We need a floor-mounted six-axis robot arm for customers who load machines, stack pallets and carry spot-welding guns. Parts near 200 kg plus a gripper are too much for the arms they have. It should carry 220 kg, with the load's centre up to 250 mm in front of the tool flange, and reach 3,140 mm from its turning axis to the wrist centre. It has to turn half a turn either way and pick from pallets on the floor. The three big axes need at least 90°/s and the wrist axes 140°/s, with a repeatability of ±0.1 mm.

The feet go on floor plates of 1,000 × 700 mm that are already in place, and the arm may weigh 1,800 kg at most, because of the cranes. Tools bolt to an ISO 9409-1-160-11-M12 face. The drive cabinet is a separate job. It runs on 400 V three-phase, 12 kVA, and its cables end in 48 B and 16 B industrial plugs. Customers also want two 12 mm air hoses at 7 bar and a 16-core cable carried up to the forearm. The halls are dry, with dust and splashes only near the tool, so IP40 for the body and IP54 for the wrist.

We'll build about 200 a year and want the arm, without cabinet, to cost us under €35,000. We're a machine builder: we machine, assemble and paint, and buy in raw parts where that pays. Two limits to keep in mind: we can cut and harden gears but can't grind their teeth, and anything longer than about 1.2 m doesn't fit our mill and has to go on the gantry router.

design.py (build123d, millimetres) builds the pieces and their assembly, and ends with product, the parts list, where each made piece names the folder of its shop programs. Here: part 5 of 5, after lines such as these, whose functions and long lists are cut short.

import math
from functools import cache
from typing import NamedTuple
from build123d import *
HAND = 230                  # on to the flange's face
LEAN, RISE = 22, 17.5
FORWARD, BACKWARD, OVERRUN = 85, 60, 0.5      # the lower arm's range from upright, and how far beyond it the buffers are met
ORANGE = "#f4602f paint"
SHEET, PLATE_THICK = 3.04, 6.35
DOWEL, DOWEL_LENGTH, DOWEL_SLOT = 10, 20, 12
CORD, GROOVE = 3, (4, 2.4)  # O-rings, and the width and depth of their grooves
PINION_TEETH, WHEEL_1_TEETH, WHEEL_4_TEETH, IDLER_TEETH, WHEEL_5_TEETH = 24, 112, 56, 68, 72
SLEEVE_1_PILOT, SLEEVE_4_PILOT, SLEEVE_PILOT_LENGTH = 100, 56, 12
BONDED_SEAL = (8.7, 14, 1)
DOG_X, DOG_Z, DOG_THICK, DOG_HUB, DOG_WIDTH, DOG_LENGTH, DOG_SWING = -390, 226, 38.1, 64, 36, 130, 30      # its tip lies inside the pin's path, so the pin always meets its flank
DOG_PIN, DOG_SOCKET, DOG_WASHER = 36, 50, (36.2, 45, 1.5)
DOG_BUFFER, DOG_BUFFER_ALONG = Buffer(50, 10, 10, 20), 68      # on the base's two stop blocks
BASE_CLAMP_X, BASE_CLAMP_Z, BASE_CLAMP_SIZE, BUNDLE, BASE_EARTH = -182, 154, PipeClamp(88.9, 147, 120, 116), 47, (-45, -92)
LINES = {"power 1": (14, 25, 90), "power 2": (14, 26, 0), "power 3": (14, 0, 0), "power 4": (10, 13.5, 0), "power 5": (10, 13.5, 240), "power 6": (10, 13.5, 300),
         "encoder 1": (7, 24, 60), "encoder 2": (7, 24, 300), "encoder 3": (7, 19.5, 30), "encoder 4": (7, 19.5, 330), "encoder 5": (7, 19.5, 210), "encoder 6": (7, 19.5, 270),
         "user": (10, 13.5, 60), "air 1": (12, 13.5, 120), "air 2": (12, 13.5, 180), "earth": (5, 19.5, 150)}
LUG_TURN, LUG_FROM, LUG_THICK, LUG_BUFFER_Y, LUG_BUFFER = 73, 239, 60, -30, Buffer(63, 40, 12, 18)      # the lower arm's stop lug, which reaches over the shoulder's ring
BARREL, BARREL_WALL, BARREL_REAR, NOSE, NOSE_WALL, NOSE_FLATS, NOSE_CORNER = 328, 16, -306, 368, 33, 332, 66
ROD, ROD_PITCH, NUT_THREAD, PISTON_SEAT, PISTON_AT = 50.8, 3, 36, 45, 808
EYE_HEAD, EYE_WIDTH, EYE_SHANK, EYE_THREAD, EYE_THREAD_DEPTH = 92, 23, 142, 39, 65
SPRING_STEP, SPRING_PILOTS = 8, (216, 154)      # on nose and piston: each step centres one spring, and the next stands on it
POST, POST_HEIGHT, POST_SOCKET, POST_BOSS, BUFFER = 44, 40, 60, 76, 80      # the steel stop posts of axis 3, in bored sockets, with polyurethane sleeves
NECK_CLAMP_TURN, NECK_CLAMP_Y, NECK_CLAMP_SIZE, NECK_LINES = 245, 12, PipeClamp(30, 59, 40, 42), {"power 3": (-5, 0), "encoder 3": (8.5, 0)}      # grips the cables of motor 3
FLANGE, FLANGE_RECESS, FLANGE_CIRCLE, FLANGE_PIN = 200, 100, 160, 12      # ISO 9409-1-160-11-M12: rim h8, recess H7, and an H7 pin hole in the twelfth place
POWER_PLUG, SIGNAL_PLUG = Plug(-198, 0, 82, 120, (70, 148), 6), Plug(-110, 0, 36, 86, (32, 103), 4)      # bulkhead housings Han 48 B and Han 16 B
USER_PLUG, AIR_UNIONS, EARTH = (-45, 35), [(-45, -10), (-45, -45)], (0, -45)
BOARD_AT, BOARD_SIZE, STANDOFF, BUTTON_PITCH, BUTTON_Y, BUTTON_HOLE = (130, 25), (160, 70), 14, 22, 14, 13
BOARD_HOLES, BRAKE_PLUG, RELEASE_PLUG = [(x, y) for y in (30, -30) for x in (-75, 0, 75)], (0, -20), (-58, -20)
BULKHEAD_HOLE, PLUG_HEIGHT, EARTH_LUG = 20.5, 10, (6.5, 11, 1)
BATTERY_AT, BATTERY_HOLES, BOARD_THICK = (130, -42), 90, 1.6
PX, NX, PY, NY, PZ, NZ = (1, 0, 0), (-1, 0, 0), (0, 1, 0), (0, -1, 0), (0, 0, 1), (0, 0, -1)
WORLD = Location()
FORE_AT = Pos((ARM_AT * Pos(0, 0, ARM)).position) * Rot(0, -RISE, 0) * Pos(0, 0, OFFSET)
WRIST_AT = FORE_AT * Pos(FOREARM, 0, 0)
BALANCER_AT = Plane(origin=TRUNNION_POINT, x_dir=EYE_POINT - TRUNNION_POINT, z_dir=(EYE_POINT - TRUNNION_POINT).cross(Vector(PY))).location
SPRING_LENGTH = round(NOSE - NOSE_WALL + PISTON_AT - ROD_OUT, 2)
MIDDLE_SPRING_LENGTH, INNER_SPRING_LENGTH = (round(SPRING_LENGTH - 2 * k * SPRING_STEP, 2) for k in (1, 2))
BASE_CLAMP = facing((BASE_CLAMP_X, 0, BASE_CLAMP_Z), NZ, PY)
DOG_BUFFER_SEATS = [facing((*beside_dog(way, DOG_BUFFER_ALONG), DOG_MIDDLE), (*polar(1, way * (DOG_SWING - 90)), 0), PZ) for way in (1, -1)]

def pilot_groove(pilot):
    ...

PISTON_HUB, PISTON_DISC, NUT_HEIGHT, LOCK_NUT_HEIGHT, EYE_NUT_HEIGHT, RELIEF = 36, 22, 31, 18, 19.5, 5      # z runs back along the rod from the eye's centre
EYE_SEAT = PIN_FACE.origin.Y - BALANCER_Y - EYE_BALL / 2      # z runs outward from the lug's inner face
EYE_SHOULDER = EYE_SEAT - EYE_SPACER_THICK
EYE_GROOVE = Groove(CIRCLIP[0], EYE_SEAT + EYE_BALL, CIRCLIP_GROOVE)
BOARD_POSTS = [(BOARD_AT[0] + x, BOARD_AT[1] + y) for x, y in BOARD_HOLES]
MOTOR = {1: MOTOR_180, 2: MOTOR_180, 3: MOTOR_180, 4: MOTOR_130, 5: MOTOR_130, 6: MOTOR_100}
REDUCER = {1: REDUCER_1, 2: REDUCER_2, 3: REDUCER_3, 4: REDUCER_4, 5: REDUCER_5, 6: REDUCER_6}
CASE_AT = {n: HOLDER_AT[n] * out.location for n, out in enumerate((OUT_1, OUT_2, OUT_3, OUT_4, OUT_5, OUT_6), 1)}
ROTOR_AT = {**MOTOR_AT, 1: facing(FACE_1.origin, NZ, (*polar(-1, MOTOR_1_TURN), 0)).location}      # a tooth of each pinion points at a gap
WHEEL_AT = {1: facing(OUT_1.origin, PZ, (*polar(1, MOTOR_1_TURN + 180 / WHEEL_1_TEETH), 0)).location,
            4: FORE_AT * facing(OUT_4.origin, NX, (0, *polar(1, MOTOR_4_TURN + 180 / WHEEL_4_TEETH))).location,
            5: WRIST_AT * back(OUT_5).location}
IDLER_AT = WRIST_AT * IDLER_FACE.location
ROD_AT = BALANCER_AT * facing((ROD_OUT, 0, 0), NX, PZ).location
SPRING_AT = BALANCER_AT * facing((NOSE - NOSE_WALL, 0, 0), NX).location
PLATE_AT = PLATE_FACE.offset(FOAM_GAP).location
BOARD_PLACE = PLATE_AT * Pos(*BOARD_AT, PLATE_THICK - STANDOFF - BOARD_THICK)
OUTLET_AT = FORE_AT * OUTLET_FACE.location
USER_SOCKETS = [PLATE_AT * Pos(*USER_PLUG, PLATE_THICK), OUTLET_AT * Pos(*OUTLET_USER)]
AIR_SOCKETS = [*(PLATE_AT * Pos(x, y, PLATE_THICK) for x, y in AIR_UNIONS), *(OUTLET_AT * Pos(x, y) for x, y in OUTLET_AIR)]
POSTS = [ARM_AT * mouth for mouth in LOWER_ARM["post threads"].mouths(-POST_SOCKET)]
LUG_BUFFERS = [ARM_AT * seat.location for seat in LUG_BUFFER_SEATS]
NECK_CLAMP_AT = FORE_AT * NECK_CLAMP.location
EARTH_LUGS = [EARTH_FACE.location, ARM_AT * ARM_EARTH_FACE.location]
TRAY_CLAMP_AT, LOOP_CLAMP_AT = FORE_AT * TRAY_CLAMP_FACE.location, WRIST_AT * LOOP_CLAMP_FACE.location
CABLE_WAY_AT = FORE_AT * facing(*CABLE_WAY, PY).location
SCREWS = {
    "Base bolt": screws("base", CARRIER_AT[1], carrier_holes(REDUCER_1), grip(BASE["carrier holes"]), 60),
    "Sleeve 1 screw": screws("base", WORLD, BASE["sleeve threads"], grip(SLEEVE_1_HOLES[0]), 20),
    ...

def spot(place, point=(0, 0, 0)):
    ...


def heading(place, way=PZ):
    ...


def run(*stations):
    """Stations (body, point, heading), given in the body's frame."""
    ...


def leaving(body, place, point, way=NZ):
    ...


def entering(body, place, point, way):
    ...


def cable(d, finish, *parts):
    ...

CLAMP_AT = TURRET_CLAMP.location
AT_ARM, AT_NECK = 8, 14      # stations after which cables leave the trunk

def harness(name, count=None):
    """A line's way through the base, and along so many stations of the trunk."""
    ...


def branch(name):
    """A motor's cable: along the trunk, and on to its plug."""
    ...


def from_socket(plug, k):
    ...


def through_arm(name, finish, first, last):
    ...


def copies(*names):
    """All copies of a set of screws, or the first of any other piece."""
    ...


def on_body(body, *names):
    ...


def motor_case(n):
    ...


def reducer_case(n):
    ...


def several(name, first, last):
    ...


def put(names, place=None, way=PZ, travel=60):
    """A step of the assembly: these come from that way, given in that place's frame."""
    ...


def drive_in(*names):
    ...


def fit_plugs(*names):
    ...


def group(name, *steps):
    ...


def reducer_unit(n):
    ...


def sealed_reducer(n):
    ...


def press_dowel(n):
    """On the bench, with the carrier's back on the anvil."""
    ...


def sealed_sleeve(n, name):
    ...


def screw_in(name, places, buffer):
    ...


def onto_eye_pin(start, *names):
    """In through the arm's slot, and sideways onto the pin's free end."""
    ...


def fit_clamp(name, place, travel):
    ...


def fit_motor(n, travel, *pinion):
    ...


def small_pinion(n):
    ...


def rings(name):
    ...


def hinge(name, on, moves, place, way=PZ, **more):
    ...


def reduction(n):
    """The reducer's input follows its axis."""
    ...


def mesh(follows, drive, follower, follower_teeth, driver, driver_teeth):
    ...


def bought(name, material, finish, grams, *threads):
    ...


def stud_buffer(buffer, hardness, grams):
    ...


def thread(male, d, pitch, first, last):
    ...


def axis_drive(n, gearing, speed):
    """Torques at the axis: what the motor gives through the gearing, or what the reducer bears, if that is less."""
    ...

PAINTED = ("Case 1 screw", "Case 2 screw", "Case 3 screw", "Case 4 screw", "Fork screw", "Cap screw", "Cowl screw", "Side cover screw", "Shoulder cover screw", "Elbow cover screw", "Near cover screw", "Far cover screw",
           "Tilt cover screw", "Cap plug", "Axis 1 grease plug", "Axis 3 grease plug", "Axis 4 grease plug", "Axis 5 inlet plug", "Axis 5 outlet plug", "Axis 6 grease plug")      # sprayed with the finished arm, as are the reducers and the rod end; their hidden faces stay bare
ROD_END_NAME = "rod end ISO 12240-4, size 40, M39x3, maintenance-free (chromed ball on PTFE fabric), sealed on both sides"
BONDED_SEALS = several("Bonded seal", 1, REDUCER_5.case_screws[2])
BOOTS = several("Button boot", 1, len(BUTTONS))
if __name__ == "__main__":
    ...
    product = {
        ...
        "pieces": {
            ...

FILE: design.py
            "Rod end": bought(ROD_END_NAME, "steel", ORANGE, 1900, thread(False, EYE_THREAD, ROD_PITCH, EYE_SHANK, EYE_SHANK - EYE_THREAD_DEPTH)), "Rod end ball": bought(ROD_END_NAME, "bearing steel 100Cr6", "steel", 200),
            "Piston nut": bought("nut ISO 8673 M36x3, class 10", "steel", "zinc steel", 390, thread(False, NUT_THREAD, ROD_PITCH, NUT_HEIGHT, 0)),
            "Piston lock nut": bought("thin nut ISO 8675 M36x3", "steel", "zinc steel", 225, thread(False, NUT_THREAD, ROD_PITCH, LOCK_NUT_HEIGHT, 0)),
            "Eye lock nut": bought("thin nut ISO 8675 M39x3", "steel", ORANGE, 295, thread(False, EYE_THREAD, ROD_PITCH, EYE_NUT_HEIGHT, 0)),
            "Buffer": bought(f"polyurethane buffer sleeve {POST}x{BUFFER}x{POST_HEIGHT - 2}, 75 Shore D", "TPU", "#e8642c plastic", 160),
            "Dog buffer": stud_buffer(DOG_BUFFER, "92 Shore A", 65), "Shoulder buffer": stud_buffer(LUG_BUFFER, "75 Shore D", 230),
            "Dog washer": bought("shim ring DIN 988 {}x{}x{}".format(DOG_PIN, *DOG_WASHER[1:]), "steel", "steel", 7),
            "Sleeve 1 O-ring": {"bought": f"ORING {pilot_groove(SLEEVE_1_PILOT).d}x{CORD}"}, "Sleeve 4 O-ring": {"bought": f"ORING {pilot_groove(SLEEVE_4_PILOT).d}x{CORD}"},
            "Bonded seal": bought("bonded seal washer M8, {}x{}x{}".format(*BONDED_SEAL), "steel", "zinc steel", 1), "Earth lug": bought("crimped ring lug DIN 46234 6-6", "copper", "tin", 2),
            "Elbow grommet": bought("sleeve grommet 47x63x65", "rubber NBR", "black rubber", 110),
            "Base clamp": bought(f"half of a pipe clamp DIN 3015-1, group 8, bore {BASE_CLAMP_SIZE.bore}", "PP", "black plastic", 110), "Neck clamp": bought(f"half of a pipe clamp DIN 3015-1, group 4, bore {NECK_CLAMP_SIZE.bore}", "PP", "black plastic", 17),
            "Pinion washer": bought("washer ISO 7093 M10", "steel", "zinc steel", 12), "Dowel": {"bought": f"ISO2338 {DOWEL}x{DOWEL_LENGTH}"},
            "Power socket": bought("panel socket Han 48 B with modular inserts, 690 V: 70 A for axes 1 to 3, 40 A for axes 4 to 6, 10 A for the brakes", "aluminium", "grey paint", 900), "Signal socket": bought("panel socket Han 16 B, encoders, 50 V", "aluminium", "grey paint", 330),
            "User socket": bought("round panel socket M20, 16 poles, 24 V", "brass", "nickel", 60, thread(True, 20, 1.5, 0, -16)), "Air union": bought("push-in bulkhead union M20 for 12 mm air hose", "brass", "nickel", 55, thread(True, 20, 1.5, 0, -16)),
            "Bulkhead nut": bought("lock nut M20x1.5", "brass", "nickel", 12, thread(False, 20, 1.5, 5, 0)), "Earth nut": {"bought": "ISO4032 M6"}, "Standoff": {"bought": f"STANDOFF M3x{STANDOFF}"},
            "Battery pack": bought("encoder battery pack, lithium primary 3.6 V 7.2 Ah, fused", "ABS", "black plastic", 90), "Harness clamp": bought("harness clamp for a 47 mm bundle", "PA6", "black plastic", 60),
            "Tray clamp": bought("harness clamp for a 25 mm bundle", "PA6", "black plastic", 28), "Loop clamp": bought("harness clamp for a 17 mm bundle", "PA6", "black plastic", 20),
            "Button boot": bought("push-button sealing cap for a 13 mm hole", "silicone", "black rubber", 1), "Cowl seal": bought("self-adhesive closed-cell foam strip 8x3", "foam", "black foam", 3),
            **{name: {"bought": f"{kind.standard} M{kind.m}x{kind.length}", **({"finish": ORANGE} if name in PAINTED else {})} for name, kind in SCREWS.items()},
        },
        "bodies": {
            "base": on_body("base", "Base", "Reducer 1 carrier"),
            "dog": copies("Stop dog"),
            "turret": on_body("turret", "Turret", *reducer_case(1), *motor_case(1), *reducer_case(2), *motor_case(2), "Bearing 1 outer ring", "Pinion bearing outer ring", "Turret seal", "Stop pin", "Harness clamp", "Trunnion pin-1", "Trunnion pin-2",
                              "Gland", "Gland washer", "Gland ring"),
            "wheel 1": on_body("wheel 1", "Turret wheel", "Reducer 1 input", "Bearing 1 inner ring"),
            "rotor 1": on_body("rotor 1", "Motor 1 rotor", "Long pinion", "Pinion bearing inner ring"),
            "rotor 2": copies("Motor 2 rotor", "Reducer 2 input"),
            "lower arm": on_body("lower arm", "Lower arm", "Reducer 2 carrier", "Reducer 3 carrier", "Dowel-2", "Dowel-3", "Shoulder cover", "Elbow cover", "Eye pin", "Eye spacer", "Eye circlip", "Rod end ball", "Earth lug-2",
                                 *(copy for name in ("Stop post", "Buffer", "Shoulder buffer", "Arm grommet") for copy in several(name, 1, 2))),
            "barrel": on_body("barrel", "Balancer barrel", "Barrel cap", "Guide tube", "Guide bush-1", "Guide bush-2", "Rod wiper", "Trunnion bush-1", "Trunnion bush-2", "Outer spring", "Middle spring", "Inner spring"),
            "rod": copies("Piston rod", "Piston", "Piston nut", "Piston lock nut", "Rod end", "Eye lock nut"),
            "elbow": on_body("elbow", "Elbow housing", "Cowl", *reducer_case(3), *motor_case(3), *reducer_case(4), *motor_case(4), "Bearing 4 outer ring", "Forearm seal", "Elbow grommet", "Cowl seal", "Tray clamp",
                             "Neck clamp-1", "Neck clamp-2", "Neck insert", "User socket-2", "Air union-3", "Air union-4", "Bulkhead nut-4", "Bulkhead nut-5", "Bulkhead nut-6"),
            "rotor 3": copies("Motor 3 rotor", "Reducer 3 input"),
            "wheel 4": on_body("wheel 4", "Forearm wheel", "Reducer 4 input", "Bearing 4 inner ring"),
            "rotor 4": on_body("rotor 4", "Motor 4 rotor", "Pinion-1", "Pinion washer-1"),
            "forearm": on_body("forearm", "Forearm tube", "Reducer 4 carrier", "Carrier 4 O-ring", "Forearm sleeve", "Sleeve 4 O-ring", "Dowel-4", "Dowel-7", "Wrist fork", *reducer_case(5), *motor_case(5), "Idler pin", "Idler spacer", "Idler inner ring",
                               "Journal outer ring", "Tube grommet", "Loop clamp", "Wrist gasket-1", "Wrist gasket-2", "Wrist cover-1", "Wrist cover-2", *BONDED_SEALS),
            "wheel 5": on_body("wheel 5", "Wrist wheel", "Reducer 5 input"),
            "idler": copies("Idler", "Idler outer ring", "Idler circlip"),
            "rotor 5": on_body("rotor 5", "Motor 5 rotor", "Pinion-2", "Pinion washer-2"),
            "wrist": on_body("wrist", "Tilt housing", "Reducer 5 carrier", "Carrier 5 O-ring", "Dowel-5", "Journal", "Journal inner ring", "Journal grommet", "Tilt gasket", "Tilt cover", *reducer_case(6), *motor_case(6)),
            "rotor 6": copies("Motor 6 rotor", "Reducer 6 input"),
            "flange": on_body("flange", "Tool flange", "Reducer 6 carrier", "Dowel-6"),
        },
        "joins": [[*copies(*pair), "press"] for pair in (
            ("Bearing 1 inner ring", "Turret wheel"), ("Bearing 4 inner ring", "Forearm wheel"), ("Idler outer ring", "Idler"), ("Turret seal", "Turret"), ("Forearm seal", "Elbow housing"),
            ("Pinion bearing inner ring", "Long pinion"), ("Journal outer ring", "Wrist fork"), ("Tube grommet", "Forearm tube"), ("Journal grommet", "Journal"), *((boot, "Connector plate") for boot in BOOTS),
            *((f"Dowel-{n}", f"Reducer {n} carrier") for n in REDUCER), ("Dowel-7", "Forearm tube"),
            ("Gland", "Turret"), ("Eye pin", "Lower arm"), ("Rod wiper", "Guide tube"), ("Guide bush-1", "Guide tube"), ("Guide bush-2", "Guide tube"), ("Trunnion bush-1", "Balancer barrel"), ("Trunnion bush-2", "Balancer barrel"), *((standoff, "Connector plate") for standoff in several("Standoff", 1, len(BOARD_POSTS))),
            ("Arm grommet-1", "Lower arm"), ("Arm grommet-2", "Lower arm"), ("Elbow grommet", "Elbow housing"))]
                 + [[f"Buffer-{k + 1}", f"Stop post-{k + 1}", "glue"] for k in range(len(POSTS))] + [[*copies("Cowl seal", "Elbow housing"), "glue"]]
                 + [[*copies(f"{name} insert", f"{name} clamp-{k}"), "clamp"] for name in ("Base", "Neck") for k in (1, 2)],
        "joints": [
            hinge("axis 1", "base", "turret", CASE_AT[1], NZ, range=[-180, 180]),
            hinge("axis 2", "turret", "lower arm", CASE_AT[2], NZ, range=[LEAN - BACKWARD, LEAN + FORWARD]),
            hinge("axis 3", "lower arm", "elbow", CASE_AT[3], NZ, range=[-80 + RISE - LEAN, 85 + RISE - LEAN]),
            hinge("axis 4", "elbow", "forearm", CASE_AT[4], range=[-220, 220]),
            hinge("axis 5", "forearm", "wrist", CASE_AT[5], range=[-125, 125]),
            hinge("axis 6", "wrist", "flange", CASE_AT[6], range=[-360, 360]),
            hinge("wheel 1", "turret", "wheel 1", WHEEL_AT[1]), hinge("rotor 1", "turret", "rotor 1", ROTOR_AT[1], NZ), hinge("rotor 2", "turret", "rotor 2", ROTOR_AT[2]), hinge("rotor 3", "elbow", "rotor 3", ROTOR_AT[3]),
            hinge("wheel 4", "elbow", "wheel 4", WHEEL_AT[4], NZ), hinge("rotor 4", "elbow", "rotor 4", ROTOR_AT[4]),
            hinge("wheel 5", "forearm", "wheel 5", WHEEL_AT[5]), hinge("idler", "forearm", "idler", IDLER_AT), hinge("rotor 5", "forearm", "rotor 5", ROTOR_AT[5]), hinge("rotor 6", "wrist", "rotor 6", ROTOR_AT[6]),
            hinge("barrel", "turret", "barrel", BALANCER_AT, PY),
            {"name": "rod", "type": "slide", "on": "barrel", "moves": "rod", "at": spot(BALANCER_AT, (NOSE, 0, 0)), "axis": heading(BALANCER_AT, PX), "range": [-18, 174]},
            hinge("dog", "base", "dog", Pos(DOG_X, 0, DOG_Z), range=[-DOG_SWING, DOG_SWING]),
        ],
        # Axes 2 and 3 meet their buffers 0.5 degrees beyond the controller's range; the dog lets axis 1 pass 180 degrees either way before it stops it.
        # Axis 1: the drive's peak takes the stop pin to 225 MPa. In a run at full speed the soft pin bends over, at 100 to 135 kN, takes up the 10 kJ, and is then replaced.
        # The buffers of these two axes are hard, so that they stop a driven link before it meets the balancer or the lower arm; the controller's limits brake a fast run before it reaches them.
        "stops": [{"joint": "dog", "at": DOG_SWING, "between": copies("Stop dog", "Dog buffer-1")}, {"joint": "dog", "at": -DOG_SWING, "between": copies("Stop dog", "Dog buffer-2")}],
        "loops": [{"between": ["rod", "lower arm"], "at": spot(ROD_AT), "axis": PY}],
        "couples": [*(reduction(n) for n in REDUCER),
                    mesh("rotor 1", "wheel 1", "Long pinion", PINION_TEETH, "Turret wheel", WHEEL_1_TEETH), mesh("rotor 4", "wheel 4", "Pinion-1", PINION_TEETH, "Forearm wheel", WHEEL_4_TEETH),
                    mesh("idler", "wheel 5", "Idler", IDLER_TEETH, "Wrist wheel", WHEEL_5_TEETH), mesh("rotor 5", "idler", "Pinion-2", PINION_TEETH, "Idler", IDLER_TEETH)],
        "followers": [{"joint": "dog", "between": copies("Stop dog", "Stop pin"), "pushed": True}],
        "springs": [{"copy": f"{name} spring-1", "from": ["barrel", spot(SPRING_AT, (0, 0, seat))], "to": ["rod", spot(SPRING_AT, (0, 0, seat + length))]}
                    for name, seat, length in (("Outer", 0, SPRING_LENGTH), ("Middle", SPRING_STEP, MIDDLE_SPRING_LENGTH), ("Inner", 2 * SPRING_STEP, INNER_SPRING_LENGTH))],
        # At full reach with 220 kg, gravity puts 16 kN m on axis 2, and over its whole travel the balancer leaves up to 7.9; axis 3 bears 6.7, or 7.3 with the load's centre 250 out. With the gears' losses,
        # their motors lift that at 49 and 44 N m, where 48 is rated, and their brakes hold it twice over. Of the 36 kN m of tilt that reducer 1 takes in service, full reach asks 20 at rest and 34 under the peak torque of axis 2.
        # A reducer's rated torque is its mean for 6,000 hours; it bears 2.5 times that. Reducer 3, the largest that the elbow's ring takes, is at 149 % of it, 60 % of its peak, with the full load 250 out on a level forearm.
        "drives": [axis_drive(1, WHEEL_1_TEETH / PINION_TEETH, 110), axis_drive(2, 1, 100), axis_drive(3, 1, 100), axis_drive(4, WHEEL_4_TEETH / PINION_TEETH, 170), axis_drive(5, WHEEL_5_TEETH / PINION_TEETH, 160), axis_drive(6, 1, 220)],
        "tools": [{"on": "Tool flange-1", "at": spot(WRIST_AT, (HAND, 0, 0)), "payload_kg": 220}],
        # The cabinet (400 V three-phase, 12 kVA, six servo drives, two-channel stop circuit) is left out; its cables end at the base's sockets.
        # Motor rail, 400 V from each drive by the power socket: axes 1 to 3, 26 A rated and 65 A peak, each on 4 x 4 mm2 (14 mm);
        #   axes 4 and 5, 9 and 28 A, axis 6, 8 and 24 A, each on 4 x 1.5 mm2 (10 mm). The fourth core earths the motor and the casting that holds it; 6 mm2 wires earth the connector plate, the base and the lower arm.
        # Brake rail, 24 V 6 A from the cabinet's brake relays, which the stop circuit opens: 1 A for each brake, on a pair in its motor's cable. The brake board
        #   lies across these pairs: it clamps each coil at about 40 V, so that the brake closes fast, and frees one brake at a time by a button from the 24 V release supply on the power socket.
        # Encoder rail, 5 V 1 A from the drives by the signal socket, backed by the 3.6 V battery pack: one 7 mm cable to each encoder, which also reads the motor's thermistor.
        # For the user: 16 cores (24 V 2 A) and two 12 mm air hoses (7 bar), from the connector plate to the cowl. The hoses are listed with the cables
        "cables": [*(cable(LINES[f"power {n}"][0], "black rubber", from_socket(POWER_PLUG, n - 1), branch(f"power {n}")) for n in MOTOR),
                   *(cable(LINES[f"encoder {n}"][0], "black rubber", from_socket(SIGNAL_PLUG, n - 1), branch(f"encoder {n}")) for n in MOTOR),
                   through_arm("user", "black rubber", *USER_SOCKETS), through_arm("air 1", "black plastic", *AIR_SOCKETS[0::2]), through_arm("air 2", "black plastic", *AIR_SOCKETS[1::2]),
                   cable(8, "black rubber", leaving("base", BOARD_PLACE, (*BRAKE_PLUG, -PLUG_HEIGHT)), run(("base", (-360, 20, 128), PY)), entering("base", PLATE_AT, (POWER_PLUG.x + 10, 48, PLATE_THICK - 16), NZ)),
                   cable(4, "black rubber", leaving("base", BOARD_PLACE, (*RELEASE_PLUG, -PLUG_HEIGHT)), run(("base", (-372, 20, 116), PY)), entering("base", PLATE_AT, (POWER_PLUG.x - 10, 48, PLATE_THICK - 16), NZ)),
                   cable(4, "red plastic", leaving("base", PLATE_AT, (*BATTERY_AT, -18)), run(("base", (-390, -10, 66), PY)), entering("base", PLATE_AT, (SIGNAL_PLUG.x + 10, -36, PLATE_THICK - 16), NZ)),
                   cable(5, "green plastic", leaving("base", PLATE_AT, (*EARTH, PLATE_THICK - 16)), run(("base", (-400, 90, 60), PY)), entering("base", PLATE_AT, (POWER_PLUG.x + 10, -48, PLATE_THICK - 16), NZ)),
                   cable(5, "green plastic", leaving("base", PLATE_AT, (*EARTH, PLATE_THICK - 16)), run(("base", (-182, -92, 122), PX)), entering("base", EARTH_LUGS[0], (18, 0, 2.8), PX)),
                   cable(5, "green plastic", leaving("base", PLATE_AT, (*EARTH, PLATE_THICK - 16)), harness("earth", AT_ARM), run(("lower arm", (-20, -90, 600), (0, -0.6, 0.8))), entering("lower arm", EARTH_LUGS[1], (18, 0, 2.8), (1, 0, 0.25)))],
        # The harness is drawn in, through the gland and the clamps' inserts, before its plugs are fitted and the covers close.
        # The springs are shut in under a press, and jack screws hold them until the rod is in its eye. Neither is a step here
        "order": [
            put("Base"), sealed_sleeve(1, "Base sleeve"), put("@sleeve 1", WORLD), *drive_in("Sleeve 1 screw"),
            *screw_in("Dog buffer", [seat.location for seat in DOG_BUFFER_SEATS], DOG_BUFFER), put("Dog washer", WORLD), put("Stop dog", WORLD), put("Dog pin", WORLD, PZ, 100), *drive_in("Dog screw"),
            group("turret", put(reducer_unit(1)), press_dowel(1), put("Carrier 1 O-ring", WORLD, NZ, 20), put("Reducer 1 O-ring", WORLD), put("Turret wheel", WORLD), *drive_in("Wheel 1 screw"), put(rings("Bearing 1"), WORLD), put("Turret", WORLD, PZ, 120), *drive_in("Case 1 screw"),
                  put("Stop pin", WORLD, NZ, 160), *drive_in("Stop pin screw")),
            put("@turret", WORLD, PZ, 260), *drive_in("Base bolt"), put("Turret seal", WORLD),
            group("gland", put("Gland washer"), put("Gland", WORLD), put("Gland ring", WORLD), *drive_in("Gland screw")), put("@gland", WORLD, PZ, 30), put("Harness clamp", CLAMP_AT),
            {"put": copies("Clamp screw"), "path": [[200 * c for c in heading(CLAMP_AT, PZ)], [0, 0, 450]]},
            *fit_clamp("Base", BASE_CLAMP.location, 170), put("Earth lug", WORLD, NZ, 170), *drive_in("Base earth screw", "Axis 1 drain plug"), put("Floor plate", WORLD, NZ, 20), *drive_in("Floor screw"),
            *fit_motor(1, 200, group("pinion 1", put("Long pinion"), put(rings("Pinion bearing"), ROTOR_AT[1], NZ, 130)), put("@pinion 1", ROTOR_AT[1], PZ, 90), *drive_in("Pinion 1 screw")), *drive_in("Axis 1 grease plug"),
            sealed_reducer(2), put("@reducer 2", WORLD, NY, 140), *drive_in("Case 2 screw", "Axis 2 grease plug"), *fit_motor(2, 120),
            group("lower arm", put("Lower arm"), put("Eye pin", WORLD, PY, 150), onto_eye_pin(EYE_SHOULDER, "Eye spacer"), onto_eye_pin(EYE_SEAT, "Rod end", "Rod end ball"), onto_eye_pin(EYE_GROOVE.start, "Eye circlip"), *screw_in("Shoulder buffer", LUG_BUFFERS, LUG_BUFFER),
                  put(several("Stop post", 1, 2), WORLD, PY, 80), put(several("Buffer", 1, 2), WORLD, PY), *drive_in("Elbow post screw"), put(["Earth lug-2", *several("Arm grommet", 1, 2)], WORLD, PY), *drive_in("Arm earth screw")),
            put("@lower arm", WORLD, NY, 100), *drive_in("Shoulder bolt"), put("Shoulder cover", WORLD, NY, 220), *drive_in("Shoulder cover screw"),
            group("balancer", put("Balancer barrel"), group("guide", put("Guide tube"), put("Guide bush-1", BALANCER_AT, PX), put("Guide bush-2", BALANCER_AT, NX), put("Rod wiper", BALANCER_AT, PX)),
                  put("@guide", BALANCER_AT, PX, 380), *drive_in("Guide screw"), put("Trunnion bush-1", WORLD, NY), put("Trunnion bush-2", WORLD, PY),
                  put("Piston rod", BALANCER_AT, PX, 700), put("Eye lock nut", BALANCER_AT, PX, 90),
                  put("Outer spring", BALANCER_AT, NX, 660), put("Middle spring", BALANCER_AT, NX, 660), put("Inner spring", BALANCER_AT, NX, 660), put("Piston", BALANCER_AT, NX, 130),
                  put("Piston nut", BALANCER_AT, NX, 80), put("Piston lock nut", BALANCER_AT, NX), put("Barrel cap", BALANCER_AT, NX), *drive_in("Cap screw")),
            put("@balancer", BALANCER_AT, NX, 500), put("Trunnion pin-1", WORLD, NY, 80), put("Trunnion pin-2", WORLD, PY, 80), *drive_in("Trunnion set screw", "Cap plug"),
            group("elbow", put("Elbow housing"), put("Elbow grommet", CABLE_WAY_AT, PZ, 80), sealed_reducer(3), put("@reducer 3", WORLD, NY, 150), *drive_in("Case 3 screw"), *fit_plugs("Axis 3 grease plug", "Axis 4 grease plug")),
            put("@elbow", WORLD, PY, 100), *drive_in("Elbow bolt"), put("Elbow cover", WORLD, NY, 130), *drive_in("Elbow cover screw"), *fit_motor(3, 120), *fit_clamp("Neck", NECK_CLAMP_AT, 60),
            group("forearm", put("Forearm tube"), sealed_sleeve(4, "Forearm sleeve"), put("@sleeve 4", FORE_AT, NX), *drive_in("Sleeve 4 screw"),
                  sealed_reducer(4), put("@reducer 4", FORE_AT, NX, 200), *drive_in("Forearm bolt"), put("Forearm wheel", FORE_AT, NX, 90), *drive_in("Wheel 4 screw"), put(rings("Bearing 4"), FORE_AT, NX)),
            put("@forearm", FORE_AT, PX, 180), *drive_in("Case 4 screw"), put("Forearm seal", FORE_AT, NX, 30), *fit_motor(4, 200, *small_pinion(4)),
            put("Tray clamp", TRAY_CLAMP_AT), *drive_in("Tray clamp screw"), put("Cowl seal", FORE_AT, NX, 10),
            group("tilt", put("Tilt housing"), sealed_reducer(6), put("@reducer 6", WRIST_AT, PX, 80), *drive_in("Case 6 screw"), *fit_motor(6, 260), put("Tilt gasket", WRIST_AT, NX), put("Tilt cover", WRIST_AT, NX), *drive_in("Tilt cover screw"), *fit_plugs("Axis 5 inlet plug", "Axis 6 grease plug"),
                  put("Tool flange", WRIST_AT, PX), *drive_in("Flange screw")),
            group("wrist", put("Wrist fork"), sealed_reducer(5), {"put": ["@reducer 5"], "path": [[0, 54, 0], [240 * c for c in heading(WRIST_AT, PX)]]}, put(BONDED_SEALS, WORLD, NY, 20), *drive_in("Case 5 screw"),
                  {"put": ["@tilt"], "path": [[0, 5.5, 0], [260 * c for c in heading(WRIST_AT, PX)]]}, *drive_in("Wrist bolt"),
                  put(rings("Journal"), WORLD, PY), put("Journal", WORLD, PY), *drive_in("Journal screw"), put("Journal grommet", WORLD, PY), put("Wrist wheel", WORLD, NY), *drive_in("Wheel 5 screw"), *fit_motor(5, 320, *small_pinion(5)),
                  put("Idler spacer", WORLD, NY), group("idler", put("Idler"), put(rings("Idler"), WORLD, PY), put("Idler circlip", WORLD, PY)), put("@idler", WORLD, NY), put("Idler pin", WORLD, NY), *drive_in("Idler screw"),
                  put("Wrist gasket-1", WORLD, NY), put("Wrist cover-1", WORLD, NY), *drive_in("Near cover screw", "Axis 5 outlet plug"),
                  put("Loop clamp", WORLD, PY), *drive_in("Loop clamp screw"), put("Wrist gasket-2", WORLD, PY), put("Wrist cover-2", WORLD, PY), *drive_in("Far cover screw")),
            put(["Dowel-7", "Tube grommet"], FORE_AT, PX), put("@wrist", FORE_AT, PX), *(put(screw, FORE_AT, NX, 43) for screw in copies("Fork screw")),
            group("cowl", put("Cowl"), put(["User socket-2", "Air union-3", "Air union-4"], OUTLET_AT),
                  {"put": several("Bulkhead nut", 4, 6), "path": [[0, -80, 0], [130 * c for c in heading(FORE_AT, NZ)]]}),
            put("@cowl", FORE_AT, (-1, 0, 0.2), 330), *drive_in("Cowl screw"),
            group("plate", put("Connector plate"), put(several("Standoff", 1, len(BOARD_POSTS)), PLATE_AT), put(["Power socket", "Signal socket", "User socket-1", "Air union-1", "Air union-2", *BOOTS], PLATE_AT), *drive_in("Power socket screw", "Signal socket screw", "Earth screw"),
                  put(["Earth nut", "Bulkhead nut-1", "Bulkhead nut-2", "Bulkhead nut-3", "Battery pack", "Brake board"], PLATE_AT, NZ), *drive_in("Battery screw", "Board screw")),
            put("Plate gasket", PLATE_AT), put("@plate", PLATE_AT), *drive_in("Plate screw"), put("Side gasket", WORLD, NY), put("Side cover", WORLD, NY), *drive_in("Side cover screw"),
        ],
        "show": [{"move": {"axis 1": -60, "axis 2": 60, "axis 3": 5, "axis 5": 42.5}, "seconds": 1.3}, {"move": {"axis 2": 74, "axis 3": 8, "axis 5": 25.5, "axis 6": 90}, "seconds": 0.6},
                 {"move": {"axis 2": 30, "axis 3": 5, "axis 5": 72.5}, "seconds": 0.8}, {"move": {"axis 1": 125, "axis 3": -15, "axis 4": 90, "axis 5": 60, "axis 6": -180}, "seconds": 1.8},
                 {"move": {"axis 2": 66, "axis 3": 12, "axis 4": 0, "axis 5": 29.5}, "seconds": 0.9}, {"move": {f"axis {n}": 0 for n in MOTOR}, "seconds": 1.4}],
        "spec": {"grams": 1610000, "volts": 400, "watts": 12000, "ip": 40, "mates": [["Tool flange-1", f"PCD {FLANGE_CIRCLE}"]],
                 "flows": [{"of": "air", "bar": 7, "in": spot(inlet, (0, 0, 14)), "out": spot(outlet, (0, 0, 14)), "bore": 8} for inlet, outlet in (AIR_SOCKETS[0::2], AIR_SOCKETS[1::2])]},
        "stands": False,
        "mounted": ["Base-1"],
    }
